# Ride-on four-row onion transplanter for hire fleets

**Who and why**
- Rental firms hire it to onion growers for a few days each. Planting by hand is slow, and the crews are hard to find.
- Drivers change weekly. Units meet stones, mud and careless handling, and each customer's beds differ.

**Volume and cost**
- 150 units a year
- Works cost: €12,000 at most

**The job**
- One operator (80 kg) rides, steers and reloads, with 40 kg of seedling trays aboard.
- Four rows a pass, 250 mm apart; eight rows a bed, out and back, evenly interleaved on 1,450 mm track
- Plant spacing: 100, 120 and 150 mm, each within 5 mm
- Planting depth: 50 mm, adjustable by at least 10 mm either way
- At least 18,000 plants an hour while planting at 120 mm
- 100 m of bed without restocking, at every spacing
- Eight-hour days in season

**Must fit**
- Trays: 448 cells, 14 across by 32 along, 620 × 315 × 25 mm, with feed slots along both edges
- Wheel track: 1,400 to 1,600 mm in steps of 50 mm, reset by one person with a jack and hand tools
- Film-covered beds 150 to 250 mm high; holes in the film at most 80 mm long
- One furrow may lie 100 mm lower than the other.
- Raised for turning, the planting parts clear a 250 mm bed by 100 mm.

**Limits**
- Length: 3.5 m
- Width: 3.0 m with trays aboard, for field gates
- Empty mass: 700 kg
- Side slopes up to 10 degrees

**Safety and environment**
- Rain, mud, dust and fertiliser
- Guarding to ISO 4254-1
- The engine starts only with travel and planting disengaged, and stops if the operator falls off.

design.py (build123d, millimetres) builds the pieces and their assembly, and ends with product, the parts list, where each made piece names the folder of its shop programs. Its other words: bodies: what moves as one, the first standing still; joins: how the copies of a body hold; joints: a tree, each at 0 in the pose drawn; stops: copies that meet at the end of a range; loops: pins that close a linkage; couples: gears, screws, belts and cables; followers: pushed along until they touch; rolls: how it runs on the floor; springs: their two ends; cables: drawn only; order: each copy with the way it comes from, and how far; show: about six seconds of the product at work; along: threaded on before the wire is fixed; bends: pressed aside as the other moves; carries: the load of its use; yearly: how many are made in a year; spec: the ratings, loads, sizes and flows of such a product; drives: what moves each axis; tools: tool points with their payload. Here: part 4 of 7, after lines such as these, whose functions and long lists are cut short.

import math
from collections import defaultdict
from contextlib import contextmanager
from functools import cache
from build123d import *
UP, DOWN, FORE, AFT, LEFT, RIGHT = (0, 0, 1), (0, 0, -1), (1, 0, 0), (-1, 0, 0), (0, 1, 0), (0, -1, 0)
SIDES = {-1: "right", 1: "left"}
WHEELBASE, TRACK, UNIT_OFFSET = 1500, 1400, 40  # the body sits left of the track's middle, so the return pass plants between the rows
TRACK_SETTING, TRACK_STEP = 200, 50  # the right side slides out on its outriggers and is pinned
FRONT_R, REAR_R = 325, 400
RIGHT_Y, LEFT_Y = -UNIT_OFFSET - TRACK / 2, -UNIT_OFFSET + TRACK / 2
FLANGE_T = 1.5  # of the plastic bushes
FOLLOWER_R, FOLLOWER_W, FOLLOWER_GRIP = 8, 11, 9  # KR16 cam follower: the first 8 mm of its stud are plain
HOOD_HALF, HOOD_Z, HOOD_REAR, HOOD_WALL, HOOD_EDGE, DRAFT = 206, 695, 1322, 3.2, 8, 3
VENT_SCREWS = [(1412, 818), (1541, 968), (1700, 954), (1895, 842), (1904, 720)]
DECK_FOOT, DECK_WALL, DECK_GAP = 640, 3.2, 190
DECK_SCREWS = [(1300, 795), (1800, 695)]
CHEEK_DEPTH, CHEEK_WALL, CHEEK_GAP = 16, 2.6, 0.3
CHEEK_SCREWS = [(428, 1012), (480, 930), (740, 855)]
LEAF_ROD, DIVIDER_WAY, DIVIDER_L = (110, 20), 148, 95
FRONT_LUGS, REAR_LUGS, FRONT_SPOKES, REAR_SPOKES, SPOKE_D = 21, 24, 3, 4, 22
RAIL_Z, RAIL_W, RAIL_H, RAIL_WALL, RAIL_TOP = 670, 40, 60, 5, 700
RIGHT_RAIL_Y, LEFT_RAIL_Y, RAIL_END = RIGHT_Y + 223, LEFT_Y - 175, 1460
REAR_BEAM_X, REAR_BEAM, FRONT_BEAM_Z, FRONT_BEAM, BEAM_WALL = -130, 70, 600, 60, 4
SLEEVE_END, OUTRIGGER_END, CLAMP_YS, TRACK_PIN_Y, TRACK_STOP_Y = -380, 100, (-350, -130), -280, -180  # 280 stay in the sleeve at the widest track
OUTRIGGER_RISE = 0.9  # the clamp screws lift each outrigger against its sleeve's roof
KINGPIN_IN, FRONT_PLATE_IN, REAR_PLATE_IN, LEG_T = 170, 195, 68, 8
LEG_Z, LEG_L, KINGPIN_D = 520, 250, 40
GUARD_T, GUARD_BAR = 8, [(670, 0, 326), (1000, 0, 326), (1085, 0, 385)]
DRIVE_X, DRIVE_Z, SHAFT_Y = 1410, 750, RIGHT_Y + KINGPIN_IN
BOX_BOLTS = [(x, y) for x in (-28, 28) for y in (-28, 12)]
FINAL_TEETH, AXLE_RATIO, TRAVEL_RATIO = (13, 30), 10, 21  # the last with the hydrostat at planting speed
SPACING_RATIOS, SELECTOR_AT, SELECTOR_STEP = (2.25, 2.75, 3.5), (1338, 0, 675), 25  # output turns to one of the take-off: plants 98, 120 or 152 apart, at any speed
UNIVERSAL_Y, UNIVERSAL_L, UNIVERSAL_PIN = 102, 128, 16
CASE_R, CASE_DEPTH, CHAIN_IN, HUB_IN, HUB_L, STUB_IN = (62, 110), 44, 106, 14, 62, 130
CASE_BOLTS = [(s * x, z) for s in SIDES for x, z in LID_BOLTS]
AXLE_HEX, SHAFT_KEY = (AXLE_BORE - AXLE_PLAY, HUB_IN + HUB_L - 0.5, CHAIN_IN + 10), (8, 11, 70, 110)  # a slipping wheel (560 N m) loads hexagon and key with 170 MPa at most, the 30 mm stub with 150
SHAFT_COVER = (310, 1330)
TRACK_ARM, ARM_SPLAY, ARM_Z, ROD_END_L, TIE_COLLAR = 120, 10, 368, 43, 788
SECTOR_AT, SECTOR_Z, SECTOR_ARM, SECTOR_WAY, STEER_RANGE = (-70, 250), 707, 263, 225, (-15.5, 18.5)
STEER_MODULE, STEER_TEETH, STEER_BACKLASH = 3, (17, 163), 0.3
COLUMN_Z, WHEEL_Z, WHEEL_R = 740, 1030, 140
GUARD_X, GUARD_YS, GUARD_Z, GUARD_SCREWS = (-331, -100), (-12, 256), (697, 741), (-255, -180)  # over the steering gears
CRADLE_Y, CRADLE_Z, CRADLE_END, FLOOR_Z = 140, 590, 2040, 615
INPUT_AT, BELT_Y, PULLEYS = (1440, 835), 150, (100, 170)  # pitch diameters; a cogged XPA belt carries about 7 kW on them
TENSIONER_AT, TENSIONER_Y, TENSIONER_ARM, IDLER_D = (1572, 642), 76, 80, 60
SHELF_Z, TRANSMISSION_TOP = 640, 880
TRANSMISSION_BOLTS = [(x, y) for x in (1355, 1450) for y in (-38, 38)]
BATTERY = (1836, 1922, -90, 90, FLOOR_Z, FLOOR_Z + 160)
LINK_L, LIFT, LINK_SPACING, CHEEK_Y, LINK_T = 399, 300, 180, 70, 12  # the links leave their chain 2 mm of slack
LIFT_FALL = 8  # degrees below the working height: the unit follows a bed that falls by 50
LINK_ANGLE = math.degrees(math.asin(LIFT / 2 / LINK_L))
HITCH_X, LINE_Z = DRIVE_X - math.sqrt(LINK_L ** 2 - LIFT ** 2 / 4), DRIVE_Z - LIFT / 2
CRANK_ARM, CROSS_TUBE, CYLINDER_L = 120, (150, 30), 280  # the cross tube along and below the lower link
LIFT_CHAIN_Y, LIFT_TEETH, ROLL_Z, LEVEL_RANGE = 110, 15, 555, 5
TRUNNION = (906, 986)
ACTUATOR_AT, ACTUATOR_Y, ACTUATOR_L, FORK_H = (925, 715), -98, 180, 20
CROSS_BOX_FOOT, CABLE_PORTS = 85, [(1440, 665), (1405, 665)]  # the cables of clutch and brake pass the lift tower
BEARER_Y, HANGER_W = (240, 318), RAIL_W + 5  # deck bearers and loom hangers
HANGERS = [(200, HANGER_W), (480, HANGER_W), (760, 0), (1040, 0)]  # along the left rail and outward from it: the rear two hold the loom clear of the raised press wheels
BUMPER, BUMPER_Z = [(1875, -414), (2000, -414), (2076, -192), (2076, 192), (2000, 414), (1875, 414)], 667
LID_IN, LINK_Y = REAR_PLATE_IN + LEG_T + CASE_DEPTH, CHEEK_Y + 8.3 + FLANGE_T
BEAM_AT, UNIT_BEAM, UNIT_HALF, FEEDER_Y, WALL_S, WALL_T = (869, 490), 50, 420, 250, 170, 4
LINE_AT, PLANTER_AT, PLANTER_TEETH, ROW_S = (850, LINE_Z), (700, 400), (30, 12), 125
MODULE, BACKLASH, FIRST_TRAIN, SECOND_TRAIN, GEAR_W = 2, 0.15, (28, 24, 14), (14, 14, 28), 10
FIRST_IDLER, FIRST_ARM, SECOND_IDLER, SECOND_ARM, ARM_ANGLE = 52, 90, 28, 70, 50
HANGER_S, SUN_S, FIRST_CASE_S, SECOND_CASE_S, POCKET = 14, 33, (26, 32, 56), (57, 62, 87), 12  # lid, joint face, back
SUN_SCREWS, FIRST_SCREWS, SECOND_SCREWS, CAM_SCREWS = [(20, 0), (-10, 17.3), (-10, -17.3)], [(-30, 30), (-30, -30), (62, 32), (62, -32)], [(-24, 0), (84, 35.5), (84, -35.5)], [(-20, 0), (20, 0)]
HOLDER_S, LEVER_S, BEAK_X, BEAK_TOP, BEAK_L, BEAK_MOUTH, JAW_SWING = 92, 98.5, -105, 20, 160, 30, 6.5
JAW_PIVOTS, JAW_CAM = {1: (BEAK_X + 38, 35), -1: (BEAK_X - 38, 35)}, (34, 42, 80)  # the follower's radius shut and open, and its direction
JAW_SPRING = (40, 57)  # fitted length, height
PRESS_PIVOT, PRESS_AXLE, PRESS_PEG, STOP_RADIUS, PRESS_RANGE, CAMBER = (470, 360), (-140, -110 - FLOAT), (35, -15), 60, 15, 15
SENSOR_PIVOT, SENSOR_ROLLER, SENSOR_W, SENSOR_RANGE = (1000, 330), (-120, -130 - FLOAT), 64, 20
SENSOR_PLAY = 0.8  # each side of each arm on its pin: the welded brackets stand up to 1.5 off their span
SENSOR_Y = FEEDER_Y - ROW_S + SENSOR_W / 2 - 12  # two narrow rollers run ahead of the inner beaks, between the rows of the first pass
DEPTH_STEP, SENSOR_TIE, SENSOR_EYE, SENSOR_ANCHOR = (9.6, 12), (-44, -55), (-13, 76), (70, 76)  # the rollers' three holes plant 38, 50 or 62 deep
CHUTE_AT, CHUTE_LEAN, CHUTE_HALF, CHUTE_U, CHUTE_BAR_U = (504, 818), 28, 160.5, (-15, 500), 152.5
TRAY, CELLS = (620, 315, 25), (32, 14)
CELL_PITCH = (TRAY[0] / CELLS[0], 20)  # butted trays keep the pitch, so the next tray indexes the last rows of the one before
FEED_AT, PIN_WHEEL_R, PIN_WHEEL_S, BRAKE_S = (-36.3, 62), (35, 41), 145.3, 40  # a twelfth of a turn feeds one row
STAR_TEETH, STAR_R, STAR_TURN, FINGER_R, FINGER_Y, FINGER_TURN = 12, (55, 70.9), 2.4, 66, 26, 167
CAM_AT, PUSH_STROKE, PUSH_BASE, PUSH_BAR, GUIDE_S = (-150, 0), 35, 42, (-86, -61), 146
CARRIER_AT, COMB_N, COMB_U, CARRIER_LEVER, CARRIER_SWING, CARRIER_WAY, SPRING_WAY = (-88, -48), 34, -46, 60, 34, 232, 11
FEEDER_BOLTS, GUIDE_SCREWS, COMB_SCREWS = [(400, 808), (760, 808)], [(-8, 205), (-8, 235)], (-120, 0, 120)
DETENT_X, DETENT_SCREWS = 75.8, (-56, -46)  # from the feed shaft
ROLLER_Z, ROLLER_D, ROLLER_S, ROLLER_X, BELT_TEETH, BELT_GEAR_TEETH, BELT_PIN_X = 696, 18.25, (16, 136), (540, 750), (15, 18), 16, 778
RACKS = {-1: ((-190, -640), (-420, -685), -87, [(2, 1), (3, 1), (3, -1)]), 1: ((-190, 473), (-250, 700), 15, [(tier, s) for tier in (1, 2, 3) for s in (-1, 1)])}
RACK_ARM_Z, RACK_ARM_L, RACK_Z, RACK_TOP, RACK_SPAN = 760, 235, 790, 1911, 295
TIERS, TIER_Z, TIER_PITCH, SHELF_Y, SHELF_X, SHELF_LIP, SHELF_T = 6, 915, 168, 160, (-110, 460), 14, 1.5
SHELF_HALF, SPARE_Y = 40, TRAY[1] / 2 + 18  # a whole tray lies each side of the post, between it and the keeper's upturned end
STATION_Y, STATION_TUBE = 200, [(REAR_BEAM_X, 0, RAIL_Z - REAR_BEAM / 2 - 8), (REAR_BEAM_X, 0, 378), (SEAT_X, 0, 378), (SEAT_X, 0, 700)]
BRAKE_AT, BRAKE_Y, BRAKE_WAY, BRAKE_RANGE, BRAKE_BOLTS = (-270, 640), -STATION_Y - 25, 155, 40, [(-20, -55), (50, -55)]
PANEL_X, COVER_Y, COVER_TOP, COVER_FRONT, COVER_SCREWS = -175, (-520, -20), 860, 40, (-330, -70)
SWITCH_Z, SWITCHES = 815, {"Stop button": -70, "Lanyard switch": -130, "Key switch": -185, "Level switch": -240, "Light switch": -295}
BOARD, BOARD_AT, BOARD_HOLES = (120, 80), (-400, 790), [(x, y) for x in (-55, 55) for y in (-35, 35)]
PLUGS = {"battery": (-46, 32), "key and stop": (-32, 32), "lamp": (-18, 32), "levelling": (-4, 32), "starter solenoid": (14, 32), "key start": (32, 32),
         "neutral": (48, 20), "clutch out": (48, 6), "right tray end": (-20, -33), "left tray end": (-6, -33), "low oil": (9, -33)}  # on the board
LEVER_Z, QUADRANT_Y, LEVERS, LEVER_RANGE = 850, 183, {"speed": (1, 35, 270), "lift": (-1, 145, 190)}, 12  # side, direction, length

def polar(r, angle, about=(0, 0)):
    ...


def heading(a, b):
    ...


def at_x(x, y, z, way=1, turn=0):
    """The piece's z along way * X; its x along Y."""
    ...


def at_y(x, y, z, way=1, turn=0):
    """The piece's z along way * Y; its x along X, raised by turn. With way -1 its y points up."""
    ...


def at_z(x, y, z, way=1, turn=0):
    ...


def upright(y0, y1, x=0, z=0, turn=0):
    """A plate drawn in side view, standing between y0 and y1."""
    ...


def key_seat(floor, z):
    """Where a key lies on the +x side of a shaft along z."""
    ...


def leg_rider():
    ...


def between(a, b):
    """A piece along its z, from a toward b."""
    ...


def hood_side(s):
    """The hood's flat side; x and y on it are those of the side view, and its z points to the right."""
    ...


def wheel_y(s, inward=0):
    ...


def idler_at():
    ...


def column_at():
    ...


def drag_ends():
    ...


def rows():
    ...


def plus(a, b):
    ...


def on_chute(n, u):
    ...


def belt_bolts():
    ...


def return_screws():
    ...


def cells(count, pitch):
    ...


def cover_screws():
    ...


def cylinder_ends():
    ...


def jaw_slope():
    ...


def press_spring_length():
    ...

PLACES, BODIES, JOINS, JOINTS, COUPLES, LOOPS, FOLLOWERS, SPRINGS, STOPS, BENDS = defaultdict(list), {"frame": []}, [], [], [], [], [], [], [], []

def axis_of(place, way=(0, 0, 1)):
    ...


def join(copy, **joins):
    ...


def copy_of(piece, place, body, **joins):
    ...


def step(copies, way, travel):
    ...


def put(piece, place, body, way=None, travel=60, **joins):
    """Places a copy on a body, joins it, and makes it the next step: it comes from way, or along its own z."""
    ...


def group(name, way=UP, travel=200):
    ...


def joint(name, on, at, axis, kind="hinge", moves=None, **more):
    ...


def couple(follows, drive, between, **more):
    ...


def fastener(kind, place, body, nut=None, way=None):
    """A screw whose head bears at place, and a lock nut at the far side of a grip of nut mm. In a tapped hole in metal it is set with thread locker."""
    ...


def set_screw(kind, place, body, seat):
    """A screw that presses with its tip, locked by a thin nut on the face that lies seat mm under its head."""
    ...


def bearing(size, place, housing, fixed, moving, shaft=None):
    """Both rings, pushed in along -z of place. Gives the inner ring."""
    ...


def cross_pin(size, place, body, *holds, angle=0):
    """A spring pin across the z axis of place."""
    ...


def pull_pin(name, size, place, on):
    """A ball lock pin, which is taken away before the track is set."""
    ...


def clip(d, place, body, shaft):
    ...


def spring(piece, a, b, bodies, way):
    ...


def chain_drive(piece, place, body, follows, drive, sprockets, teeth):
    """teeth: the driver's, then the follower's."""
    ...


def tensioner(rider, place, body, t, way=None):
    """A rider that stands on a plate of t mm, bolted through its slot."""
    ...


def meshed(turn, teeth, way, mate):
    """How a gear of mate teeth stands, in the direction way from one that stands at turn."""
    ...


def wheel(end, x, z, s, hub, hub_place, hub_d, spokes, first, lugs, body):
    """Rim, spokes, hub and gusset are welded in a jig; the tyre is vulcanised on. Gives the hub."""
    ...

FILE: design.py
def leg_weldments(s, body, rear_beam, rail):
    """The plates at both ends of a rail, with the chain case and the kingpin's tube. Gives the plates and housings."""
    between_planes = lambda a, b: upright(wheel_y(s, a), wheel_y(s, b))
    out, inner = (0, s, 0), REAR_PLATE_IN + LEG_T
    with group(f"{SIDES[s]} rear leg", out, 160):
        rear = put("Rear leg plate", between_planes(REAR_PLATE_IN, inner), body, out, weld=rear_beam)
        housing = put("Axle housing", at_y(0, wheel_y(s, inner), REAR_R, s), body, weld=rear)
        boss = put("Leg boss", at_y(0, wheel_y(s, REAR_PLATE_IN), DRIVE_Z, s), body, weld=rear)
        for x, z in CASE_BOLTS:
            put("Lid spacer", at_y(x, wheel_y(s, inner), z, -s), body, weld=rear)
        for turn in (0, 180):
            put("Chain case wall", Pos(0, wheel_y(s, inner + CASE_DEPTH / 2)) * Rot(0, 0, turn) * upright(0, CASE_DEPTH / 2), body, (0, -s, 0), 80, weld=rear)
    front = put("Front leg plate", between_planes(FRONT_PLATE_IN, FRONT_PLATE_IN + LEG_T), body, RIGHT, weld=rail)
    return rear, housing, boss, front, put("Front leg", at_z(WHEELBASE, wheel_y(s, KINGPIN_IN), LEG_Z), body, out, weld=front)

def rear_leg(s, body, housing, boss, shaft):
    """Axle, final chain and wheel. Gives the upper sprocket and its bearing."""
    inward, outward = (lambda depth, z=REAR_R, way=way: at_y(0, wheel_y(s, depth), z, way) for way in (-s, s))
    turning = joint(f"{SIDES[s]} rear wheel", body, (0, wheel_y(s), REAR_R), LEFT)
    with group(f"{SIDES[s]} rear axle", (0, s, 0), 130):  # pressed on the bench, with the anvil under the inner ring
        outboard = bearing(6206, outward(HUB_IN + 23), housing, body, turning)
        axle = put("Rear axle", inward(0), turning, (0, s, 0), 130, press=outboard)
    bearing(6206, inward(HUB_IN + HUB_L - 16), housing, body, turning, axle)  # a sleeve presses both rings, with the anvil at the axle's outer end
    put("Shaft seal 35x62x7", outward(HUB_IN + 7), body, travel=80, press=housing)
    large = put("Axle sprocket", outward(CHAIN_IN), turning, (0, -s, 0))
    clip(25, inward(CHAIN_IN + 5), turning, axle)
    upper = bearing(6206, outward(REAR_PLATE_IN, DRIVE_Z), boss, body, shaft)
    small = put("Leg sprocket", outward(CHAIN_IN, DRIVE_Z), shaft, (0, -s, 0), 55)
    tensioner("Long chain rider", on_axis(leg_rider()[0], wheel_y(s, REAR_PLATE_IN + LEG_T), -s), body, LEG_T, [[0, -5 * s, 0], [-55, 0, -80], [0, -60 * s, 0]])
    chain_drive("Leg chain", at_y(0, wheel_y(s, CHAIN_IN), DRIVE_Z, 1, -90), body, turning, shaft, [large, small], FINAL_TEETH)
    with group(turning, (0, s, 0), 80):
        hub = wheel("Rear", 0, REAR_R, s, "Rear hub", inward(0), 60, REAR_SPOKES, 10, REAR_LUGS, turning)
    cross_pin("10x60", inward(-32), turning, hub, axle)
    return small, upper


def close_chain_case(s, body):
    inward, aside = (12, 15) if s > 0 else (1, 19)
    for half in SIDES:
        put("Chain case lid", Pos(0, wheel_y(s, LID_IN + 1.5)) * Rot(0, 0, 90 - 90 * half) * upright(0, 1.5), body, [[0, -s * inward, 0], [half * aside, 0, 0], [0, 0, -560]])
    for x, z in CASE_BOLTS:
        fastener("Bolt M6x55", at_y(x, wheel_y(s, LID_IN + 3), z, -s), body)


def front_leg(s, body, leg):
    """Kingpin and wheel. Gives the knuckle's body."""
    upward = lambda z, way=1, turn=90: at_z(WHEELBASE, wheel_y(s, KINGPIN_IN), z, way, turn)
    inward, outward = (lambda depth, way=way: at_y(WHEELBASE, wheel_y(s, depth), FRONT_R, way) for way in (-s, s))
    knuckle, top = joint(f"{SIDES[s]} knuckle", body, upward(LEG_Z).position, UP), LEG_Z + LEG_L
    turning = joint(f"{SIDES[s]} front wheel", knuckle, inward(0).position, LEFT)
    for place in (upward(top), upward(LEG_Z, -1)):
        put("Flanged bush 40x44x30", place, body, travel=35, press=leg)
    with group(knuckle, DOWN, 290):
        pin = put("Kingpin", upward(0), knuckle)
        stub = put("Stub axle", inward(0), knuckle, (0, s, 0), weld=pin)
        put("Track arm", upward(ARM_Z, 1, s * ARM_SPLAY), knuckle, travel=450, weld=pin)
    with group(knuckle + " cap", UP, 40):
        cap = put("Kingpin cap", upward(top + FLANGE_T + 0.1), knuckle)
        if s > 0:
            arm = put("Steering arm", upward(top + 4), knuckle, weld=cap)
            put("Steering post", Pos(drag_ends()[1]) * Pos(0, 0, 7), knuckle, DOWN, weld=arm)
    cross_pin("8x60", upward(top + 23), knuckle, cap, pin, angle=90 - 90 * s)
    with group(turning, (0, s, 0), 80):
        hub = wheel("Front", WHEELBASE, FRONT_R, s, "Hub housing", inward(-HUB_L / 2), 70, FRONT_SPOKES, 70, FRONT_LUGS, turning)
        rings = [bearing(6205, place, hub, turning, knuckle) for place in (outward(15 - HUB_L / 2), inward(HUB_L / 2 - 22))]
        put("Shaft seal 30x52x7", inward(HUB_L / 2 - 7), turning, press=hub)
    join(stub, press=rings)
    clip(25, outward(-HUB_L / 2), knuckle, stub)
    put("Dust cap", outward(-HUB_L / 2), turning, snap=hub)
    return knuckle


def rod_end(at, toward, rod, arm):
    place = at_z(*at, 1, heading(at, toward))
    put("Thin nut M10", place * at_x(ROD_END_L, 0, 0), rod, axis_of(place, AFT), 25)
    step([copy_of("Rod end", place, rod), copy_of("Rod end ball", place, arm)], axis_of(place, AFT), 25)


def unit_of(way, travel, *parts):
    """The pieces (name, place, body) of one bought unit, put in together."""
    copies = [copy_of(*part) for part in parts]
    step(copies, way, travel)
    return copies


def loop(a, b, at, axis, **more):
    LOOPS.append({"between": [a, b], "at": list(at), "axis": list(axis), **more})


def link_pivots(x, z, body):
    for s in SIDES:
        sleeve = put("Pivot sleeve", at_y(x, s * CHEEK_Y, z, s), body, (0, -s, 0), 32)
        clip(35, at_y(x, s * (LINK_Y + LINK_T + 0.3), z, s), body, sleeve)


def link(piece, s, z, body, **joins):
    place = upright(s * LINK_Y, s * (LINK_Y + LINK_T), DRIVE_X, z, 180 + LINK_ANGLE)
    bar = put(piece, place, body, (0, s, 0), **joins)
    for x, drop in ((DRIVE_X, 0), (HITCH_X, LIFT / 2)):
        put("Flanged bush 35x39x12", at_y(x, s * LINK_Y, z - drop, -s), body, travel=20, press=bar)


def cylinder_pin(x, z, body):
    clip(20, at_y(x, 21.2, z), body, put("Cylinder pin", at_y(x, 0, z), body, RIGHT, 50))


def planter(name, middle, s, arms, shaft):
    """One planter, on side s of the shaft whose middle is at y = middle."""
    out = lambda depth, at=PLANTER_AT, turn=0, way=1: at_y(at[0], middle + s * depth, at[1], s * way, turn)
    flat = lambda depth, t: upright(middle + s * depth, middle + s * (depth + t), *wrist)
    first, second = ARM_ANGLE, 180 - ARM_ANGLE
    elbow = polar(FIRST_ARM, first, PLANTER_AT)
    wrist, idlers = polar(SECOND_ARM, second, elbow), (polar(FIRST_IDLER, first, PLANTER_AT), polar(SECOND_IDLER, second, elbow))
    hinge = lambda part, on, depth, at, **more: joint(f"{name} {part}", on, out(depth, at).position, LEFT, **more)
    forearm = hinge("second arm", arms, 50, elbow)
    beak, idle = hinge("beak", forearm, 78, wrist), (hinge("first idler", arms, 38, idlers[0]), hinge("second idler", forearm, 68, idlers[1]))
    sun = put("Sun gear", out(SUN_S), "level")
    for spot in SUN_SCREWS:
        fastener("Sunk screw M4x20", out(SUN_S + GEAR_W) * Pos(spot), "level")
    with group(name, (0, s, 0), 40):
        lid, face, back = SECOND_CASE_S
        case = put("Second case", out(back, elbow, second, -1), forearm)
        put("Bush 12x14x12", out(face + POCKET, elbow), forearm, press=case)
        put("Dowel 8x24", out(back - 24, idlers[1]), forearm, press=case)
        inner = bearing(6002, out(back - 4, wrist, 0, -1), case, forearm, beak)
        gear = put("Beak gear", out(face + 0.2, wrist), beak, (0, -s, 0), press=inner)
        small = put("Small idler", out(face + 0.2, idlers[1], meshed(first, SECOND_TRAIN[0], second, SECOND_TRAIN[1])), idle[1], (0, -s, 0))
        pinion = put("Fixed pinion", out(face + 0.2, elbow, first), arms, (0, -s, 0))
        put("Second lid", out(face, elbow, second, -1), forearm)
        for spot in SECOND_SCREWS:
            fastener("Sunk screw M4x12", out(lid, elbow, second, -1) * Pos(spot), forearm)
        put("Jaw cam", out(back, wrist, second + 90 + 90 * s), forearm)
        for spot in CAM_SCREWS:
            fastener("Sunk screw M4x12", out(back + 4, wrist, second) * Pos(spot), forearm)
        lid, face, back = FIRST_CASE_S
        case = put("First case", out(back, turn=first, way=-1), arms)
        put("Bush 20x23x12", out(back, elbow, 0, -1), arms, press=case)
        put("Dowel 8x24", out(back, idlers[0], 0, -1), arms, press=case)
        sleeve = put("Planet sleeve", out(face + 0.2, elbow, second), forearm, (0, -s, 0))
        large = put("Large idler", out(face + 0.2, idlers[0], meshed(0, FIRST_TRAIN[0], first, FIRST_TRAIN[1])), idle[0], (0, -s, 0))
        put("Shaft seal 62x72x6", out(face, way=-1), arms, press=put("First lid", out(face, turn=first, way=-1), arms))
        for spot in FIRST_SCREWS:
            fastener("Button screw M4x16", out(lid, turn=first, way=-1) * Pos(spot), arms)
        put("Wide washer M5", out(lid, elbow, first, -1), arms, travel=10)
        fastener("Button screw M5x12", out(lid - 1.2, elbow, first, -1), arms)
    clip(12, out(back - 3.9), arms, shaft)
    with group(beak, [[0, 25 * s, 0], [0, 0, -300]]):
        holder, pivots, jaws = put("Beak holder", flat(HOLDER_S, 5), beak), {end: plus(wrist, JAW_PIVOTS[end]) for end in SIDES}, {-1: name + " rear jaw", 1: name + " front jaw"}
        pins = {end: put("Jaw pin", out(HOLDER_S, pivots[end]), beak, weld=holder) for end in SIDES}
        with group(name + " jaws", (0, s, 0)):
            for end, word in ((-1, "Rear"), (1, "Front")):
                with group(hinge(word.lower() + " jaw", beak, LEVER_S + 10, pivots[end], range=sorted([0, -end * JAW_SWING])), FORE):
                    lever = put(word + " jaw lever", flat(LEVER_S, 3), jaws[end])
                    put("Jaw boss", out(LEVER_S, pivots[end]), jaws[end], weld=lever)
                    sin, cos = math.sin(jaw_slope()), math.cos(jaw_slope())
                    mouth = out(ROW_S, plus(wrist, (BEAK_X + end * BEAK_MOUTH, BEAK_TOP))).position
                    put("Jaw", Plane(mouth, x_dir=(-end * sin, 0, -cos), z_dir=(-end * cos, 0, sin)).location, jaws[end], (0, s, 0), weld=lever)
                    if end > 0:
                        roller = cam_follower(out(LEVER_S, polar(*JAW_CAM[::2], wrist), 0, -1), jaws[end], 3)
                if end < 0:
                    spring("Jaw spring", *[tuple(out(LEVER_S + 1.5, plus(wrist, (BEAK_X + k * JAW_SPRING[0] / 2, JAW_SPRING[1]))).position) for k in jaws], list(jaws.values()), FORE)
        for end in SIDES:
            clip(8, out(LEVER_S + 19.1, pivots[end]), beak, pins[end])
    put("Wide washer M6", out(HOLDER_S + 5, wrist), beak, travel=10)
    fastener("Bolt M6x16", out(HOLDER_S + 6.6, wrist), beak)
    couple(idle[0], arms, [large, sun], ratio=FIRST_TRAIN[0] / FIRST_TRAIN[1], planet=True)
    couple(forearm, idle[0], [sleeve, large], ratio=-FIRST_TRAIN[1] / FIRST_TRAIN[2])
    couple(idle[1], forearm, [small, pinion], ratio=SECOND_TRAIN[0] / SECOND_TRAIN[1], planet=True)
    couple(beak, idle[1], [gear, small], ratio=-SECOND_TRAIN[1] / SECOND_TRAIN[2])
    FOLLOWERS.append({"joint": jaws[1], "between": [roller, last("Jaw cam")], "toward": 1})
    FOLLOWERS.append({"joint": jaws[-1], "between": [last("Rear jaw lever"), lever], "toward": -1})


def last(piece):
    return f"{piece}-{len(PLACES[piece])}"


def cam_follower(place, body, grip):
    roller = put("Cam follower", place, body, travel=18)
    for depth in range(grip, FOLLOWER_GRIP, 3):
        put("Follower spacer", place * at_z(0, 0, -depth, -1), body, travel=15)
    put("Nut M6", place * at_z(0, 0, -FOLLOWER_GRIP, -1), body, travel=15)
    return roller


def press_wheels():
    x, z = PRESS_PIVOT
    with group("press wheels", DOWN, 150):
        rod = put("Press pivot rod", at_y(x, 0, z), "level")
        for n, y in enumerate(rows(), 1):
            body = joint(f"press arm {n}", "level", (x, y, z), LEFT, range=[0, PRESS_RANGE])
            with group(body, LEFT, UNIT_HALF - y + 30):
                arm, apex = put("Press arm", upright(y - 3, y + 3, x, z), body), plus(PRESS_PIVOT, PRESS_AXLE)
                put("Press arm boss", at_y(x, y, z), body, weld=arm)
                put("Spring peg", at_y(x + PRESS_PEG[0], y - 3, z + PRESS_PEG[1]), body, weld=arm)
                axle = put("Press axle", at_x(apex[0], y, apex[1]), body, DOWN, weld=arm)
                for s in SIDES:
                    along = lambda r: Pos(apex[0], y, apex[1]) * Rot(-s * (90 + CAMBER), 0, 0) * Pos(0, 0, r)
                    put("Press axle collar", along(33.8), body, weld=axle)
                    put("Press wheel", along(55), joint(f"{SIDES[s]} press wheel {n}", body, along(55).position, axis_of(along(0))))
                    put("Nut M12", along(73.2), body, travel=18)
            for s in SIDES:
                cross_pin("6x32", at_y(x, y + s * 23.2, z), "level", rod)
            STOPS.extend({"joint": body, "at": end, "between": [arm, "Press stop rod-1"]} for end in (0, PRESS_RANGE))
        put("Press stop rod", at_y(x, 0, z + STOP_RADIUS), "level", travel=2 * UNIT_HALF)
        top = (x, z + STOP_RADIUS)
        ends = [polar(r, heading(top, plus(PRESS_PIVOT, PRESS_PEG)), top) for r in (8, 8 + press_spring_length())]
        for n, y in enumerate(rows(), 1):
            spring("Press spring", *[(a, y + 12, b) for a, b in ends], ("level", f"press arm {n}"), LEFT)
    for s in SIDES:
        for rise in (0, STOP_RADIUS):
            fastener("Bolt M8x20", at_y(x, s * (UNIT_HALF + WALL_T), z + rise, s), "level")


def bed_sensor(beam):
    (x, z), roller, tie = SENSOR_PIVOT, plus(SENSOR_PIVOT, SENSOR_ROLLER), plus(SENSOR_PIVOT, SENSOR_TIE)
    joint("bed sensor", "level", (x, 0, z), LEFT, range=[0, SENSOR_RANGE])
    for s in SIDES:
        out = lambda y, at=SENSOR_PIVOT: at_y(at[0], s * (SENSOR_Y + y), at[1], s)
        bracket = put("Sensor bracket", upright(s * (SENSOR_Y - 10), s * SENSOR_Y), "level", FORE, weld=beam)
        pin, peg = put("Sensor pin", out(0), "level", weld=bracket), put("Stop peg", out(0, (x, z + STOP_RADIUS)), "level", weld=bracket)
        arm = put("Sensor arm", upright(s * (SENSOR_Y + 12), s * (SENSOR_Y + 20), x, z), "bed sensor", (0, s, 0))
        put("Flanged bush 20x23x8", out(20), "bed sensor", press=arm)
        clip(20, out(20 + FLANGE_T + SENSOR_PLAY), "level", pin)
        if s < 0:
            put("Cable anchor", out(0, plus(SENSOR_PIVOT, SENSOR_ANCHOR)), "level", weld=bracket)
            put("Sensor tie", on_axis(tie, 0), "bed sensor", DOWN)
        place = out(12 - SENSOR_W / 2, roller)
        unit_of(DOWN, 60, ("Sensor spindle", place, "bed sensor"), ("Sensor roller", place, joint(f"{SIDES[s]} sensor roller", "bed sensor", place.position, LEFT)))
        for at in (roller, tie):
            fastener("Bolt M8x20", out(20, at), "bed sensor")
    STOPS.extend({"joint": "bed sensor", "at": end, "between": [arm, peg]} for end in (0, SENSOR_RANGE))


def in_chute(y0, y1):
    """A piece drawn in (n, u), between y0 and y1."""
    return upright(y0, y1, *CHUTE_AT, CHUTE_LEAN)


def over_chute(y, n, u=0, way=1):
    """The piece's z along way * n; its x along Y."""
    return in_chute(y, y) * Plane((n, u, 0), x_dir=(0, 0, -1), z_dir=(way, 0, 0)).location


def on_axis(at, y, way=1, turn=0):
    return at_y(at[0], y, at[1], way, turn)


def pinned(piece, place, body, way, z, size):
    """A hub that waits for its shaft: gives what pin_all needs."""
    return put(piece, place, body, way), place * Pos(0, 0, z), size


def pin_all(shaft, body, hubs):
    for hub, place, size in hubs:
        cross_pin(size, place, body, hub, shaft)


def welded_hub(name, piece, place, body, way, z, size, *plates):
    with group(name, way, 100):
        hub = pinned(piece, place, body, way, z, size)
        for part, where, side in plates:
            put(part, where, body, (0, side, 0), weld=hub[0])
    return hub


def cross_gearbox(x, nose, bodies, way):
    return unit_of(way, 120, ("Cross gearbox", Pos(x, 0, LINE_Z), bodies[0]), ("Cross gearbox upper shaft", at_y(x, 0, LINE_Z), bodies[1]), ("Cross gearbox lower shaft", at_x(x, 0, ROLL_Z, nose), "roll shaft"))[1:]


def cross_belts(side):
    """A feeder's two belts. Gives the sprocket and the joint that drive them."""
    middle, gears, inner, turns = side * FEEDER_Y, [], {}, {1: 0, -1: meshed(0, BELT_GEAR_TEETH, 180, BELT_GEAR_TEETH)}
    with group(f"{SIDES[side]} belts", UP, 150):
        for x, way in zip(ROLLER_X[::-1], (1, -1)):
            with group(f"{SIDES[side]} belt plate {x}", (way, 0, 0), 40):
                end = put("Belt plate", at_z(x, middle, ROLLER_Z - 18, 1, -90 * way), "level")
                for y in (middle + a * s for a in SIDES for s in ROLLER_S):
                    put("Flanged bush 15x17x4", at_x(x, y, ROLLER_Z, -way), "level", travel=8, press=end)
            for s in SIDES if way > 0 else ():
                name, ys = f"belt {rows().index(middle + s * ROW_S) + 1}", [middle + s * at for at in ROLLER_S]
                bodies = [joint(name + word, "level", (sum(ROLLER_X) / 2, y, ROLLER_Z), FORE) for word, y in zip(("", " idler"), ys)]
                rollers = [put(piece, at_x(0, y, ROLLER_Z, 1, -turns[s]), body, AFT) for piece, y, body in zip(("Drive roller" if s > 0 else "Geared roller", "Idle roller"), ys, bodies)]
                couple(*bodies[::-1], rollers[::-1], belt=put("Cross belt", Pos(sum(ROLLER_X) / 2, ys[0], ROLLER_Z) * Rot(0, 0, 90 - 90 * s) * at_x(0, 0, 0), "level", AFT, 240))
                inner[s] = bodies[0], rollers[0], ys[0]
        for s, (body, roller, y) in inner.items():
            gears.append(pinned("Belt gear", at_x(ROLLER_X[0] - 5, y, ROLLER_Z, -1, turns[s]), body, AFT, 15, "5x24"))
            pin_all(roller, body, gears[-1:])
        wheel = pinned("Belt sprocket", at_x(BELT_PIN_X + 10 * side, y, ROLLER_Z, -side), body, FORE, 10, "5x24")
        pin_all(roller, body, [wheel])
    for s in SIDES:
        for at in belt_bolts():
            fastener("Bolt M6x16", on_axis(at, middle + s * (WALL_S + WALL_T), s), "level", nut=WALL_T + 3)
    couple(inner[-1][0], body, [gear[0] for gear in gears], ratio=-1)
    return wheel[0], body


def feeder(side):
    """Chute, carrier, push bar, pin wheels and covers, built aside and bolted between the walls. Gives the carrier's hubs."""
    middle, inside, feed_at = side * FEEDER_Y, WALL_S - WALL_T, on_chute(*FEED_AT)
    push = joint(f"{SIDES[side]} push bar", "level", over_chute(middle + GUIDE_S, sum(PUSH_BAR) / 2).position, axis_of(over_chute(0, 0)), "slide", range=[0, PUSH_STROKE])
    feed, behind = joint(f"{SIDES[side]} tray feed", "level", on_axis(feed_at, middle).position, LEFT), axis_of(over_chute(0, 0), DOWN)
    with group(f"{SIDES[side]} feeder", [[-140 * v for v in behind], [0, 0, 300]]):
        chute = put("Chute", over_chute(middle, -1.5), "level")
        bars = [put(piece, in_chute(middle, middle) * Pos(0, u), "level", behind, weld=chute) for piece, u in (("Guide bar", 0), ("Chute bar", CHUTE_BAR_U))]
        walls, guides, carrier_hubs = [], [], []
        with group(f"{SIDES[side]} carrier", DOWN, 100):
            bar = put("Carrier bar", in_chute(middle, middle), "carriers")
            for s in SIDES:
                arm = put("Carrier arm", in_chute(middle + s * (CHUTE_HALF + 1), middle + s * (CHUTE_HALF + 4)), "carriers", (0, s, 0), weld=bar)
                carrier_hubs.append(pinned("Small hub", on_axis(on_chute(*CARRIER_AT), middle + s * (CHUTE_HALF + 4), -s, -90), "carriers", None, 13, "5x24"))
                join(arm, weld=carrier_hubs[-1][0])
        for s in SIDES:
            walls.append(put("Feeder side", upright(middle + s * inside, middle + s * WALL_S), "level", (0, s, 0), weld=bars))
            put("Return guide", in_chute(*[middle + s * (CHUTE_HALF - 4.5)] * 2), "level", [[0, -30 * s, 0], [8 * v for v in behind], [520 * v for v in axis_of(in_chute(0, 0), RIGHT)]], weld=chute)
            guides.append(put("Push guide", over_chute(middle + s * GUIDE_S, -1.5, 0, -1), "level", weld=bars[0]))
        put("Apron", upright(middle - inside, middle + inside), "level", UP, weld=walls)
        rod = put("Leaf rod", on_axis(on_chute(*LEAF_ROD), middle - inside), "level", UP, weld=walls)
        put("Leaf divider", on_axis(on_chute(*LEAF_ROD), middle, 1, DIVIDER_WAY) * at_x(5, 0, 0), "level", LEFT, weld=rod)
        put("Proximity switch", over_chute(middle, -0.5, CHUTE_BAR_U, -1), "level")
        put("Thin nut M8", over_chute(middle, -6.5, CHUTE_BAR_U, -1), "level")
        put("Plug comb", over_chute(middle, COMB_N), "carriers", axis_of(in_chute(0, 0), RIGHT))
        for s in COMB_SCREWS:
            fastener("Button screw M4x12", over_chute(middle + s, COMB_N - 4, COMB_U, -1), "carriers")
        for s, wall in zip(SIDES, walls):
            put("Flanged bush 15x17x4", on_axis(feed_at, middle + s * inside, -s), "level", travel=8, press=wall)
            put("Tray guide", in_chute(middle + s * (inside - 2), middle + s * inside), "level", UP, 100)
            for spot in GUIDE_SCREWS:
                fastener("Button screw M5x8", on_axis(on_chute(*spot), middle + s * (inside - 2), -s), "level")
            face = middle + s * (WALL_S + CHEEK_DEPTH)
            for spot in CHEEK_SCREWS:
                put("Cheek spacer", on_axis(spot, middle + s * WALL_S, s), "level", travel=20)
            put(SIDES[s].capitalize() + " cheek", at_y(0, face, 0, s), "level")
            for spot in CHEEK_SCREWS:
                fastener("Button screw M5x20", on_axis(spot, face, s), "level")
            spring("Push spring", *[tuple(over_chute(middle + s * GUIDE_S, n).position) for n in (-6.5, PUSH_BAR[1])], ("level", push), [[100 * v for v in behind]])
        with group(push, behind, 100):
            bar = put("Push bar", in_chute(middle, middle), push)
            put("Push lug", in_chute(middle + FOLLOWER_W / 2, middle + FOLLOWER_W / 2 + 6), push, behind, weld=bar)
            for s in cells(CELLS[1], CELL_PITCH[1]):
                put("Push pin", over_chute(middle + s, PUSH_BAR[0]), push, travel=30, press=bar)
            for s in SIDES:
                put("Bush 10x12x25", over_chute(middle + s * GUIDE_S, PUSH_BAR[0]), push, travel=30, press=bar)
            roller = cam_follower(on_axis(on_chute(CAM_AT[0] + PUSH_BASE, 0), middle + FOLLOWER_W / 2, -1), push, 6)
        for s, guide in zip(SIDES, guides):
            clip(8, over_chute(middle + s * GUIDE_S, PUSH_BAR[0] - 0.5, 0, -1), "level", guide)
        hubs = [welded_hub(f"{feed} wheel {SIDES[s]}", "Small hub", on_axis(feed_at, y, s, 180), feed, behind, 13, "5x24", ("Pin wheel", on_axis(feed_at, y, s, CHUTE_LEAN), -s)) for s in SIDES for y in [middle + s * PIN_WHEEL_S]]
        place = on_axis(feed_at, middle + side * BRAKE_S, side, 180)
        brake = unit_of(behind, 100, ("Feed brake", in_chute(middle + side * BRAKE_S, middle + side * (BRAKE_S + 20)), "level"), ("Feed brake hub", place, feed))
        hubs.append((brake[1], place * Pos(0, 0, 26), "5x24"))
        fastener("Button screw M4x10", over_chute(middle + side * (BRAKE_S + 10), -12, CHUTE_BAR_U, -1), "level")
        shaft = put("Feed shaft", on_axis(feed_at, middle, side, 180), feed, travel=420)
        star = ("Star wheel", on_axis(feed_at, side * FINGER_Y, side, STAR_TURN), -side)
        pin_all(shaft, feed, hubs + [welded_hub(feed, "Small hub", on_axis(feed_at, side * FINGER_Y, side, 180), feed, (0, -side, 0), 13, "5x24", star)])
    for s in SIDES:
        for at in FEEDER_BOLTS:
            fastener("Bolt M6x16", on_axis(at, middle + s * (WALL_S + WALL_T), s), "level", nut=2 * WALL_T)
    leaf = put("Detent leaf", upright(side * (FINGER_Y - 2), side * (FINGER_Y + 8), *feed_at), "level", (0, -side, 0), 14)
    for z in DETENT_SCREWS:
        fastener("Button screw M4x8", at_x(feed_at[0] + DETENT_X, side * (FINGER_Y + 3), feed_at[1] + z, -1), "level", way=[[-9, 0, 0], [0, -15 * side, 0]])
    FOLLOWERS.append({"joint": push, "between": [roller, f"Push cam-{1 + (side > 0)}"], "toward": -1})
    FOLLOWERS.append({"joint": feed, "between": [last("Star wheel"), f"Feed finger-{1 + (side > 0)}"], "pushed": True})
    BENDS.append([leaf, last("Star wheel")])
    return carrier_hubs


def tray_return(side):
    middle, inside = side * FEEDER_Y, WALL_S - 2
    with group(f"{SIDES[side]} tray return", [[0, 0, -200], [-225, 0, 0], [0, 0, -700]]):
        floor = put("Tray return", in_chute(middle - inside, middle + inside), "level")
        for s in SIDES:
            put("Return side", in_chute(middle + s * inside, middle + s * WALL_S), "level", (0, s, 0), weld=floor)
    for s in SIDES:
        for at in return_screws():
            fastener("Button screw M5x8", on_axis(at, middle + s * inside, -s), "level", way=[[0, -30 * s, 0], [-100, 0, -35], [-60, 0, 30], [-140, 0, 260], [0, 0, 500]])


def from_below(forward):
    return [[forward, 0, 0], [0, 0, -220]]


def rack_arm(s, body, leg_plate):
    root, post = RACKS[s][:2]
    stub = put("Rack outrigger", at_y(root[0], wheel_y(s, REAR_PLATE_IN + LEG_T), RACK_ARM_Z - 20, -s), body, weld=leg_plate)
    arm = put("Rack arm", at_z(*post, 0, 1, heading(post, root)) * at_x(-28, 0, (RACK_Z + RACK_ARM_Z) / 2), body, UP, weld=stub)
    put("Rack socket", at_z(*post, RACK_Z, 1, 180), body, weld=arm)


def rack(s, on):
    _, at, way, loaded = RACKS[s]
    body, base, shelves = f"{SIDES[s]} rack", at_z(*at, 0, 1, way), {}
    with group(body, UP, 110):
        posts = put("Rack post", base * Pos(0, 0, RACK_Z), body), put("Rack strut", base * Pos(RACK_SPAN, 0, TIER_Z - 20), body)
        tops = put("Post cap", base * Pos(0, 0, RACK_TOP - 3), body, weld=posts[0]), posts[1]
        for tier in range(TIERS + 1):
            z, top = TIER_Z + tier * TIER_PITCH, tier == TIERS
            rungs = [put("Rack rung", base * at_y(x + clear * (not top), 0, z - 6), body, UP, 20, weld=post) for x, clear, post in zip((0, RACK_SPAN), (23, 15.5), tops if top else posts)]
            for side in SIDES:
                piece, place = ("Rack top rod", at_x(6, side * SHELF_Y, z - 6)) if top and s < 0 else ("Shelf", Pos(0, side * SHELF_Y, z))
                shelves[tier, side] = put(piece, base * place, body, UP, 20, weld=rungs)
            if piece == "Shelf":
                put("Tray keeper", base * Pos(SHELF_X[1] - TRAY[0] / 2, 0, z), body, DOWN, 45, weld=[shelves[tier, side] for side in SIDES])
        for side in SIDES:
            put("Rack loop", base * Pos(SHELF_X[1] + 2 * SHELF_T + 3, side * SHELF_Y, TIER_Z), body, axis_of(base, FORE), weld=[shelves[0, side], shelves[1, side]])
            put("Shelf stopper", place := base * Pos(SHELF_X[0] + 14, side * SHELF_Y, TIER_Z + SHELF_T), body, travel=30)
            put("Nut M6", place * at_z(0, 0, -SHELF_T, -1), body, travel=15)
        put("Strut plug", base * at_z(RACK_SPAN, 0, TIER_Z - 20, -1), body, press=posts[1])
    knob = put("Clamp lever", at_x(at[0] - 17, at[1], RACK_Z + 55, -1), on, travel=15)
    joint(body, on, (*at, RACK_Z + 50), UP, holds_by=[knob, posts[0]], lifts_off=True)
    for tier, side in loaded:
        place = base * Pos(SHELF_X[1] - TRAY[0] / 2, side * SPARE_Y, TIER_Z + tier * TIER_PITCH + SHELF_LIP)
        with group(f"{body} tray {tier} {SIDES[side]}", axis_of(base, AFT), 580):
            tray = put("Spare tray", place, body, rests=shelves[tier, side])
            put("Spare seedlings", place * Pos(0, 0, TRAY[2]), body, rests=tray)


def cable(d, *legs, finish="black rubber"):
    """Legs are (body, points); at each point the cable heads on toward its neighbours."""
    spots = [(body, Vector(p)) for body, points in legs for p in points]
    runs = [(b - a) for (_, a), (_, b) in zip(spots, spots[1:])]
    ways = [(a + b).normalized() for a, b in zip([runs[0], *runs], [*runs, runs[-1]])]
    return {"d": d, "finish": finish, "through": [[body, [round(v, 1) for v in p], [round(v, 3) for v in way]] for (body, p), way in zip(spots, ways)]}


def under_rail(lane):
    """From the rear beam through the left rail's hangers, and inboard of the steered tyre to the back of the front beam."""
    y, z = LEFT_RAIL_Y - 12 + 9 * (lane % 4), 632 - 9 * (lane // 4)
    return [(-10, y - 6, z - 2), (90, y, z), *[(x + way * 20, y + aside, z) for x, aside in HANGERS for way in SIDES], (1190, y - 70, z), (1290, y - 76, z - 8), (1365 + 6 * (lane % 4), y - 82, z - 30),
            (1420 + 9 * (lane % 4), 350, z - 44), (1432 + 9 * (lane % 4), 260, z - 36)]


def plug(name, out=14):
    return (PANEL_X + out, *plus(BOARD_AT, PLUGS[name]))


def loom(lane, name):
    """From the control board to the engine bay."""
    x, y, z = -60 - 9 * (lane % 4), plug(name)[1], 645 - 9 * (lane // 4)
    return [plug(name), plug(name, 45), (x, y, 745), (x, y + 10, z + 50), (x, y + 70, z), (x, 300, z), (x, 420, z - 17), *under_rail(lane)]


def to_nose(lane):
    y = CRADLE_Y + 30 + 9 * lane
    return [(1455, y + 15, 565), (1500, y, 558), (1790, y, 558), (1830, y - 25 * (lane > 1), 622)]


def to_unit(lane, name):
    """Past the lift's pivots, with slack, onto the hitch."""
    y = 190 + 9 * (lane - 4)
    return ("frame", loom(lane, name) + [(1400, y + 20, 575)]), ("lift", [(1225, y, 470)]), ("hitch", [(HITCH_X, y, 430), (960, y, 520)])


def behind_switch(name):
    return [(x, SWITCHES[name], SWITCH_Z - 6) for x in (PANEL_X + 34.5, PANEL_X + 65)]


def switch_lead(y, name, lane):
    return cable(5, ("frame", [(PANEL_X + 34.5, y, SWITCH_Z), (-115, y, SWITCH_Z), (-100 + 7 * lane, y - 35, 840), (-100 + 7 * lane, plug(name)[1] + 35, 840), plug(name, 45), plug(name)]))


def lever_switch_lead(name):
    s, way, _ = LEVERS[name]
    (x, z), y = polar(60, way, LEVER_AT), QUADRANT_Y - 26 * s
    round_quadrant = [(x, y + 40, z - 50), (-260, 240, 765), (-205, 190, 762)] if s < 0 else []
    return cable(3.5, ("frame", [(x, y, z), (x, y - 20 * s, z), *round_quadrant, (-150, 20, 765 + 3 * s), (-110, -310, 765 + 3 * s), *[plug("neutral" if s > 0 else "clutch out", out) for out in (45, 14)]]))


def control_cable(name, lane, *end):
    s, way, _ = LEVERS[name]
    (x, z), y = polar(110, way, LEVER_AT), QUADRANT_Y + 13 * s
    drop = [(x + 20, y + 60, 800), (40, 300, 790), (70, 360, 690), (10, 400, 620), (-40, 450, 622)] if s > 0 else [(x - 10, y, 700), (-250, 260, 615), (-90, 440, 612)]
    return cable(6, (name + " lever", [(x, y, z)]), ("frame", [*drop, *under_rail(lane), *end]))


# Main frame, welded
TYRES = []
rear_beam = put("Rear beam", at_y(REAR_BEAM_X, SLEEVE_END, RAIL_Z), "frame")
left_rail = put("Left rail", at_x(REAR_BEAM_X + REAR_BEAM / 2, LEFT_RAIL_Y, RAIL_Z), "frame", weld=rear_beam)
left_plate, left_housing, left_boss, front_plate, left_leg = leg_weldments(1, "frame", rear_beam, left_rail)
front_beam = put("Front beam", at_y(WHEELBASE, SLEEVE_END, FRONT_BEAM_Z), "frame", RIGHT, weld=front_plate)
BEAMS = [(rear_beam, REAR_BEAM_X, RAIL_Z - REAR_BEAM / 2), (front_beam, WHEELBASE, FRONT_BEAM_Z - FRONT_BEAM / 2)]
for beam, x, z in BEAMS:
    for y in CLAMP_YS:
        put("Clamp boss", at_z(x, y, z, -1), "frame", weld=beam)
cradle = [put("Cradle rail", at_x(WHEELBASE + FRONT_BEAM / 2, s * CRADLE_Y, CRADLE_Z), "frame", weld=front_beam) for s in SIDES]
nose_beam = put("Nose beam", at_y(CRADLE_END - 20, 20 - CRADLE_Y, CRADLE_Z), "frame", FORE, weld=cradle)
floor = put("Engine floor", Pos(0, 0, FLOOR_Z - 5), "frame", weld=cradle)
shelf = put("Transmission shelf", Pos(0, 0, SHELF_Z - 10), "frame", weld=front_beam)
put("Tow lug", upright(-CRADLE_Y - 4, -CRADLE_Y + 4), "frame", DOWN, weld=cradle[0])
put("Tensioner lug", upright(0, TENSIONER_Y), "frame", UP, weld=floor)
for s, rail in zip(SIDES, cradle):
    out, handed = (0, s, 0), lambda x: Pos(x, 0) * Rot(0, 0, 90 - 90 * s)
    put("Lift tower", upright(s * CHEEK_Y, s * (CHEEK_Y + 8)), "frame", out, weld=[front_beam, shelf])
    put("Cylinder lug", upright(s * 13, s * 21), "frame", DOWN, weld=[front_beam, floor])
    put("Tie rod guard", upright(s * 216, s * 224), "frame", DOWN, weld=front_beam)
    put("Stand socket", Pos(CRADLE_END + 20, s * 60, CRADLE_Z - 70), "frame", FORE, weld=nose_beam)
    put("Bumper stay", upright(s * (CRADLE_Y + 20), s * (CRADLE_Y + 26)), "frame", out, weld=rail)
    stays = [put("Rear deck stay", upright(s * 295, s * 305), "frame", UP, weld=front_beam), put("Front deck stay", handed(DECK_SCREWS[1][0] - 18) * at_x(-3, 0, 0), "frame", out, weld=rail)]
    arms = [put("Deck arm", at_y(x, s * 220, z - DECK_WALL - 15, s), "frame", UP, weld=stay) for stay, (x, z) in zip(stays, DECK_SCREWS)]
    for piece, (x, z) in (("Front hood stay", VENT_SCREWS[4]), ("Rear hood stay", VENT_SCREWS[1])):
        stay = put(piece, handed(x) * at_x(-10, 0, 0), "frame", out, weld=rail)
        put("Weld nut", hood_side(s) * at_z(x, z, s * (HOOD_WALL + 4.1), s), "frame", travel=20, weld=stay)
    for y in BEARER_Y:
        put("Deck bearer", upright(s * y, s * y), "frame", UP, weld=[arms[0], stays[1]])
    put("Stop peg", Pos(BATTERY[s > 0] + 6.2 * s, 0, FLOOR_Z), "frame", weld=floor)
for x, aside in HANGERS:
    put("Loom hanger", Pos(x, LEFT_RAIL_Y + aside), "frame", DOWN, weld=left_rail)
put("Bumper", Pos(0, 0, BUMPER_Z), "frame", weld=["Bumper stay-1", "Bumper stay-2"])
marker_y = BUMPER[-1][1] + 10
put("Marker lug", upright(marker_y, marker_y + 5), "frame", LEFT, weld="Bumper-1")
bracket = put("Sector bracket", Pos(*SECTOR_AT, SECTOR_Z - 22), "frame", FORE, weld=rear_beam)
sector_pin = put("Sector pin", Pos(*SECTOR_AT, SECTOR_Z - 12), "frame", weld=bracket)
steering_peg = put("Stop peg", Pos(*polar(100, SECTOR_WAY, SECTOR_AT), RAIL_Z + REAR_BEAM / 2), "frame", weld=rear_beam)
bracket = put("Idler bracket", Pos(*idler_at(), SECTOR_Z - 22), "frame", AFT, weld=rear_beam)
idler_pin = put("Sector pin", Pos(*idler_at(), SECTOR_Z - 12), "frame", weld=bracket)
bracket = put("Column bracket", upright(column_at()[1] - 5, column_at()[1] + 5), "frame", AFT, weld=rear_beam)
column = put("Steering column", Pos(*column_at(), COLUMN_Z), "frame", weld=bracket)
for y in GUARD_YS:
    put("Steering guard side", upright(y - 4, y + 4), "frame", AFT, weld=rear_beam)
put("Guard arm", Pos(0, 0, RAIL_TOP - 8), "frame", FORE, weld=rear_beam)
rack_arm(1, "frame", left_plate)
pads = [put("Station pad", Pos(0, s * STATION_Y) * Pos(STATION_TUBE[0]), "frame", DOWN, weld=rear_beam) for s in SIDES]
tubes = [put("Station tube", Pos(0, s * STATION_Y), "frame", DOWN, weld=pad) for s, pad in zip(SIDES, pads)]
put("Seat plate", Pos(STATION_TUBE[-1]), "frame", weld=tubes)
put("Brake bracket", upright(BRAKE_Y, BRAKE_Y + 8), "frame", RIGHT, weld=[pads[0], tubes[0]])
put("Cover pad", at_x(PANEL_X, 0, RAIL_Z), "frame", AFT, weld=rear_beam)
LEVER_AT = (column_at()[0], LEVER_Z)
bar = put("Quadrant bar", on_axis(plus(LEVER_AT, (0, -84)), QUADRANT_Y - 3, -1), "frame", LEFT, weld=column)
quadrant = put("Quadrant", upright(QUADRANT_Y - 3, QUADRANT_Y + 3, *LEVER_AT), "frame", LEFT, weld=bar)
lever_peg = put("Stop peg", on_axis(plus(LEVER_AT, (0, -45)), QUADRANT_Y - 10), "frame", weld=quadrant)

# Left legs and the rear cross shaft
left_sprocket, left_bearing = rear_leg(1, "frame", left_housing, left_boss, "rear cross shaft")
with group("rear cross shaft", RIGHT, 80):
    stub = put("Cross shaft stub", at_y(0, LEFT_Y, DRIVE_Z, -1), "rear cross shaft", press=left_bearing)
    rear_hexagon = put("Rear cross shaft", at_y(0, LEFT_Y, DRIVE_Z, -1), "rear cross shaft", weld=stub)
    put("Key 8x7x40", at_y(0, LEFT_Y, DRIVE_Z, -1) * key_seat(*SHAFT_KEY[1:3]), "rear cross shaft")
joint("rear cross shaft", "frame", (0, LEFT_Y - REAR_PLATE_IN, DRIVE_Z), LEFT)
clip(30, at_y(0, wheel_y(1, REAR_PLATE_IN - 16), DRIVE_Z), "rear cross shaft", stub)
close_chain_case(1, "frame")
front_leg(1, "frame", left_leg)

# Lift: parallel links, hitch and cylinder
LOW_Z = DRIVE_Z - LINK_SPACING
joint("lift", "frame", (DRIVE_X, 0, LOW_Z), LEFT, range=[-LIFT_FALL, round(2 * LINK_ANGLE)])
joint("hitch", "lift", (HITCH_X, 0, LOW_Z - LIFT / 2), LEFT)
with group("lower links", AFT, 200):
    tube = put("Link tube", upright(0, LINK_Y, DRIVE_X, LOW_Z, 180 + LINK_ANGLE) * Pos(CROSS_TUBE), "lift")
    for s in SIDES:
        put("Lift crank", upright(s * 13, s * 21, DRIVE_X, LOW_Z, 180 + LINK_ANGLE), "lift", (0, s, 0), 80, weld=tube)
        link("Lower link", s, LOW_Z, "lift", weld=tube)
for s in SIDES:
    with group(name := f"{SIDES[s]} upper link", (0, s, 0), 30):
        link("Upper link", s, DRIVE_Z, joint(name, "frame", (DRIVE_X, s * LINK_Y, DRIVE_Z), LEFT))
    loop(name, "hitch", (HITCH_X, s * LINK_Y, LINE_Z), LEFT)
with group("hitch", AFT, 120):
    housing = put("Trunnion housing", at_x(TRUNNION[0], 0, ROLL_Z), "hitch")
    webs = [put("Hitch bulkhead", at_x(x + way * 6, 0, ROLL_Z, way), "hitch", (-way, 0, 0), weld=housing) for x, way in zip(TRUNNION, (1, -1))]
    plates = [put("Hitch plate", upright(s * CHEEK_Y, s * (CHEEK_Y + 8)), "hitch", (0, s, 0), weld=webs) for s in SIDES]
    put("Cross box seat", Pos(HITCH_X, 0, LINE_Z - CROSS_BOX_FOOT - 8), "hitch", FORE, weld=plates)
    put("Actuator fork", at_z(ACTUATOR_AT[0], ACTUATOR_Y + FORK_H, ACTUATOR_AT[1] + 12, -1), "hitch", RIGHT, weld=plates[0])
    for x, way in zip(TRUNNION, (-1, 1)):
        put("Flanged bush 50x55x25", at_x(x, 0, ROLL_Z, way), "hitch", travel=30, press=housing)
for z in (DRIVE_Z, LOW_Z):
    link_pivots(DRIVE_X, z, "frame")
    link_pivots(HITCH_X, z - LIFT / 2, "hitch")
(base_x, ram_z), (ram_x, _) = cylinder_ends()
joint("cylinder", "frame", (base_x, 0, ram_z), LEFT)
joint("ram", "cylinder", (ram_x + 100, 0, ram_z), AFT, "slide")
cylinder = unit_of(DOWN, 100, ("Cylinder barrel", at_z(base_x, 0, ram_z, 1, 180), "cylinder"), ("Cylinder rod", at_z(ram_x, 0, ram_z, 1, 180), "ram"))
cylinder_pin(base_x, ram_z, "frame")
cylinder_pin(ram_x, ram_z, "lift")
loop("ram", "lift", (ram_x, 0, ram_z), LEFT)

# Transmission and the front cross shaft
for name, (x, z), y in (("input", INPUT_AT, 40), ("front cross shaft", (DRIVE_X, DRIVE_Z), -40), ("take-off", (DRIVE_X, DRIVE_Z), 40)):
    joint(name, "frame", (x, y, z), LEFT)
gear_case, gear_input, gear_output, take_off, selector = unit_of(AFT, 200, ("Transmission", Pos(), "frame"), ("Transmission input", at_y(INPUT_AT[0], 0, INPUT_AT[1]), "input"),
                                               ("Transmission output", at_y(DRIVE_X, 0, DRIVE_Z, -1), "front cross shaft"), ("Transmission take off", at_y(DRIVE_X, 0, DRIVE_Z), "take-off"),
                                               ("Spacing selector", at_x(*SELECTOR_AT, -1, 180), "spacing selector"))
joint("spacing selector", "frame", SELECTOR_AT, FORE, range=[-SELECTOR_STEP, SELECTOR_STEP], holds_by=[gear_case, selector])
for x, y in TRANSMISSION_BOLTS:
    fastener("Bolt M10x30", at_z(x, y, SHELF_Z - 10, -1), "frame")
to_right = lambda y: at_y(DRIVE_X, -y, DRIVE_Z, -1)
shaft = put("Output shaft", to_right(0), "front cross shaft", travel=80)
universal = put("Universal joint", to_right(UNIVERSAL_Y), "front cross shaft")
front_hexagon = put("Front cross shaft", to_right(UNIVERSAL_Y + UNIVERSAL_L - 30), "front cross shaft")
cross_pin("6x36", to_right(61), "front cross shaft", gear_output, shaft, angle=90)
for y, end in ((UNIVERSAL_PIN, shaft), (UNIVERSAL_L - UNIVERSAL_PIN, front_hexagon)):
    cross_pin("6x36", to_right(UNIVERSAL_Y + y), "front cross shaft", universal, end, angle=90)
put("Gear pump", at_y(INPUT_AT[0], -55, INPUT_AT[1], -1), "frame")
for x in (-38, 38):
    fastener("Bolt M8x20", at_y(INPUT_AT[0] + x, -65, INPUT_AT[1], -1), "frame")
shaft = put("Take off shaft", at_y(DRIVE_X, 0, DRIVE_Z), "take-off", travel=80)
cross_pin("6x36", at_y(DRIVE_X, 61, DRIVE_Z), "take-off", take_off, shaft, angle=180)
take_off_sprocket = put("Lift sprocket", at_y(DRIVE_X, LIFT_CHAIN_Y, DRIVE_Z), "take-off", travel=35)
cross_pin("6x36", at_y(DRIVE_X, LIFT_CHAIN_Y + 16, DRIVE_Z), "take-off", take_off_sprocket, shaft, angle=180)
couple("front cross shaft", "take-off", [gear_output, take_off], ratio=SPACING_RATIOS[1], unit=True)  # the take-off is geared to the wheels, behind the hydrostat
couple("input", "front cross shaft", [gear_input, gear_output], ratio=TRAVEL_RATIO, unit=True)  # the speed lever varies this ratio for wheels and planters alike; it stands here at 0.18 m/s

# The right side, which slides out to set the track
with group("right side", RIGHT, 400):
    outrigger = put("Rear outrigger", at_y(REAR_BEAM_X, OUTRIGGER_END, RAIL_Z + OUTRIGGER_RISE, -1), "track")
    right_rail = put("Right rail", at_x(REAR_BEAM_X + REAR_BEAM / 2 - 5, RIGHT_RAIL_Y, RAIL_Z), "track", weld=outrigger)
    right_plate, housing, boss, front_plate, right_leg = leg_weldments(-1, "track", outrigger, right_rail)
    put("Front outrigger", at_y(WHEELBASE, OUTRIGGER_END, FRONT_BEAM_Z + OUTRIGGER_RISE, -1), "track", LEFT, weld=front_plate)
    face = RIGHT_RAIL_Y - RAIL_W / 2
    hanger = put("Guard hanger", upright(face - GUARD_T, face), "track", weld=right_rail)
    put("Guard plate", upright(face - GUARD_T, face), "track", weld=[right_rail, hanger])
    guard = put("Guard bar", place := Pos(0, face - GUARD_T - 17), "track", RIGHT, weld=hanger)
    rack_arm(-1, "track", right_plate)
    for end in GUARD_BAR[::2]:
        put("Guard plug", place * between(end, GUARD_BAR[1]) * Rot(180, 0, 0), "track", travel=30, press=guard)
    right_sprocket, right_bearing = rear_leg(-1, "track", housing, boss, "axle drive")
    for x in (0, DRIVE_X):
        put("Gearbox seat", Pos(x, SHAFT_Y, RAIL_TOP), "track", weld=right_rail)
    with group("side drive", [[0, 80, 0], [0, 0, 150]]):
        _, axle_input, stub, axle_sleeve = unit_of(UP, 60, ("Axle gearbox", Pos(0, SHAFT_Y, DRIVE_Z), "track"), ("Axle gearbox input", at_x(0, SHAFT_Y, DRIVE_Z), "side shaft"),
                                                   ("Axle gearbox stub", at_y(0, RIGHT_Y, DRIVE_Z), "axle drive"), ("Axle gearbox sleeve", at_y(0, SHAFT_Y, DRIVE_Z), "axle drive"))
        put("Key 8x7x40", at_y(0, RIGHT_Y, DRIVE_Z) * key_seat(*SHAFT_KEY[1:3]), "axle drive")
        shaft = put("Side shaft", at_x(265, SHAFT_Y, DRIVE_Z), "side shaft")
        _, corner_sleeve, corner_output = unit_of(FORE, 60, ("Corner gearbox", Pos(DRIVE_X, SHAFT_Y, DRIVE_Z), "track"), ("Corner gearbox sleeve", at_y(DRIVE_X, SHAFT_Y, DRIVE_Z), "corner drive"),
                                                  ("Corner gearbox output", at_x(DRIVE_X, SHAFT_Y, DRIVE_Z, -1), "side shaft"))
        for x, end in ((285, axle_input), (DRIVE_X - 95, corner_output)):
            cross_pin("6x32", at_x(x, SHAFT_Y, DRIVE_Z), "side shaft", shaft, end)
    join(stub, press=right_bearing)
    clip(30, at_y(0, wheel_y(-1, REAR_PLATE_IN - 16), DRIVE_Z, -1), "axle drive", stub)
    close_chain_case(-1, "track")
    for middle in (0, DRIVE_X):
        for x, y in BOX_BOLTS:
            fastener("Bolt M8x20", at_z(middle + x, SHAFT_Y + y, RAIL_TOP, -1), "track")
    put("Side shaft cover", at_x(SHAFT_COVER[0], SHAFT_Y, 0), "track", UP, 100)
    for x in cover_screws():
        fastener("Button screw M6x10", Pos(x, RIGHT_RAIL_Y, RAIL_TOP + 2), "track")
    front_leg(-1, "track", right_leg)
STRAIGHT = {"steering": 0, "right knuckle": 0}  # set with the wheels straight ahead, the pins pulled and the right side jacked up; track and tie rod are drawn out together
clamps = [set_screw("Bolt M12x30", at_z(x, y, z + 5 + OUTRIGGER_RISE - 30, -1), "frame", 9 - OUTRIGGER_RISE) for _, x, z in BEAMS for y in CLAMP_YS]
joint("track", "frame", (REAR_BEAM_X, SLEEVE_END, RAIL_Z), RIGHT, "slide", range=[0, TRACK_SETTING], after=STRAIGHT, holds_by=[clamps[0], outrigger])
pull_pin("front track pin", "12x70", at_x(WHEELBASE + FRONT_BEAM / 2, TRACK_PIN_Y, FRONT_BEAM_Z + OUTRIGGER_RISE), "frame")
stop_screw = fastener("Bolt M8x20", Pos(WHEELBASE, TRACK_STOP_Y, FRONT_BEAM_Z + FRONT_BEAM / 2), "frame")
STOPS += [{"joint": "track", "at": end, "between": ["Front outrigger-1", stop_screw]} for end in (0, TRACK_SETTING)]
joint("corner drive", "track", (DRIVE_X, SHAFT_Y, DRIVE_Z), LEFT)
joint("side shaft", "track", (200, SHAFT_Y, DRIVE_Z), FORE)
joint("axle drive", "track", (0, SHAFT_Y, DRIVE_Z), LEFT)
couple("corner drive", "front cross shaft", [corner_sleeve, front_hexagon], ratio=1)
couple("side shaft", "corner drive", [corner_output, corner_sleeve], ratio=1, unit=True)
couple("axle drive", "side shaft", [axle_sleeve, axle_input], ratio=1 / AXLE_RATIO, unit=True)
couple("rear cross shaft", "axle drive", [rear_hexagon, axle_sleeve], ratio=1)  # both outputs of the differential turn as one

# Steering
CLAMPED = {"track": 0, "tie rod": 0}  # both are set at rest
joint("steering", "frame", (*SECTOR_AT, SECTOR_Z), UP, range=list(STEER_RANGE), after=CLAMPED)
with group("sector", [[0, 0, 19], [450, 0, 0]]):
    sector = put("Steering sector", Pos(*SECTOR_AT, SECTOR_Z), "steering")
    put("Flanged bush 20x23x8", Pos(*SECTOR_AT, SECTOR_Z + 8), "steering", press=sector)
clip(20, Pos(*SECTOR_AT, SECTOR_Z + 8.2 + FLANGE_T), "frame", sector_pin)
STOPS += [{"joint": "steering", "at": end, "between": [sector, steering_peg]} for end in STEER_RANGE]
idler_turn = meshed(SECTOR_WAY, STEER_TEETH[1], SECTOR_WAY, STEER_TEETH[0])
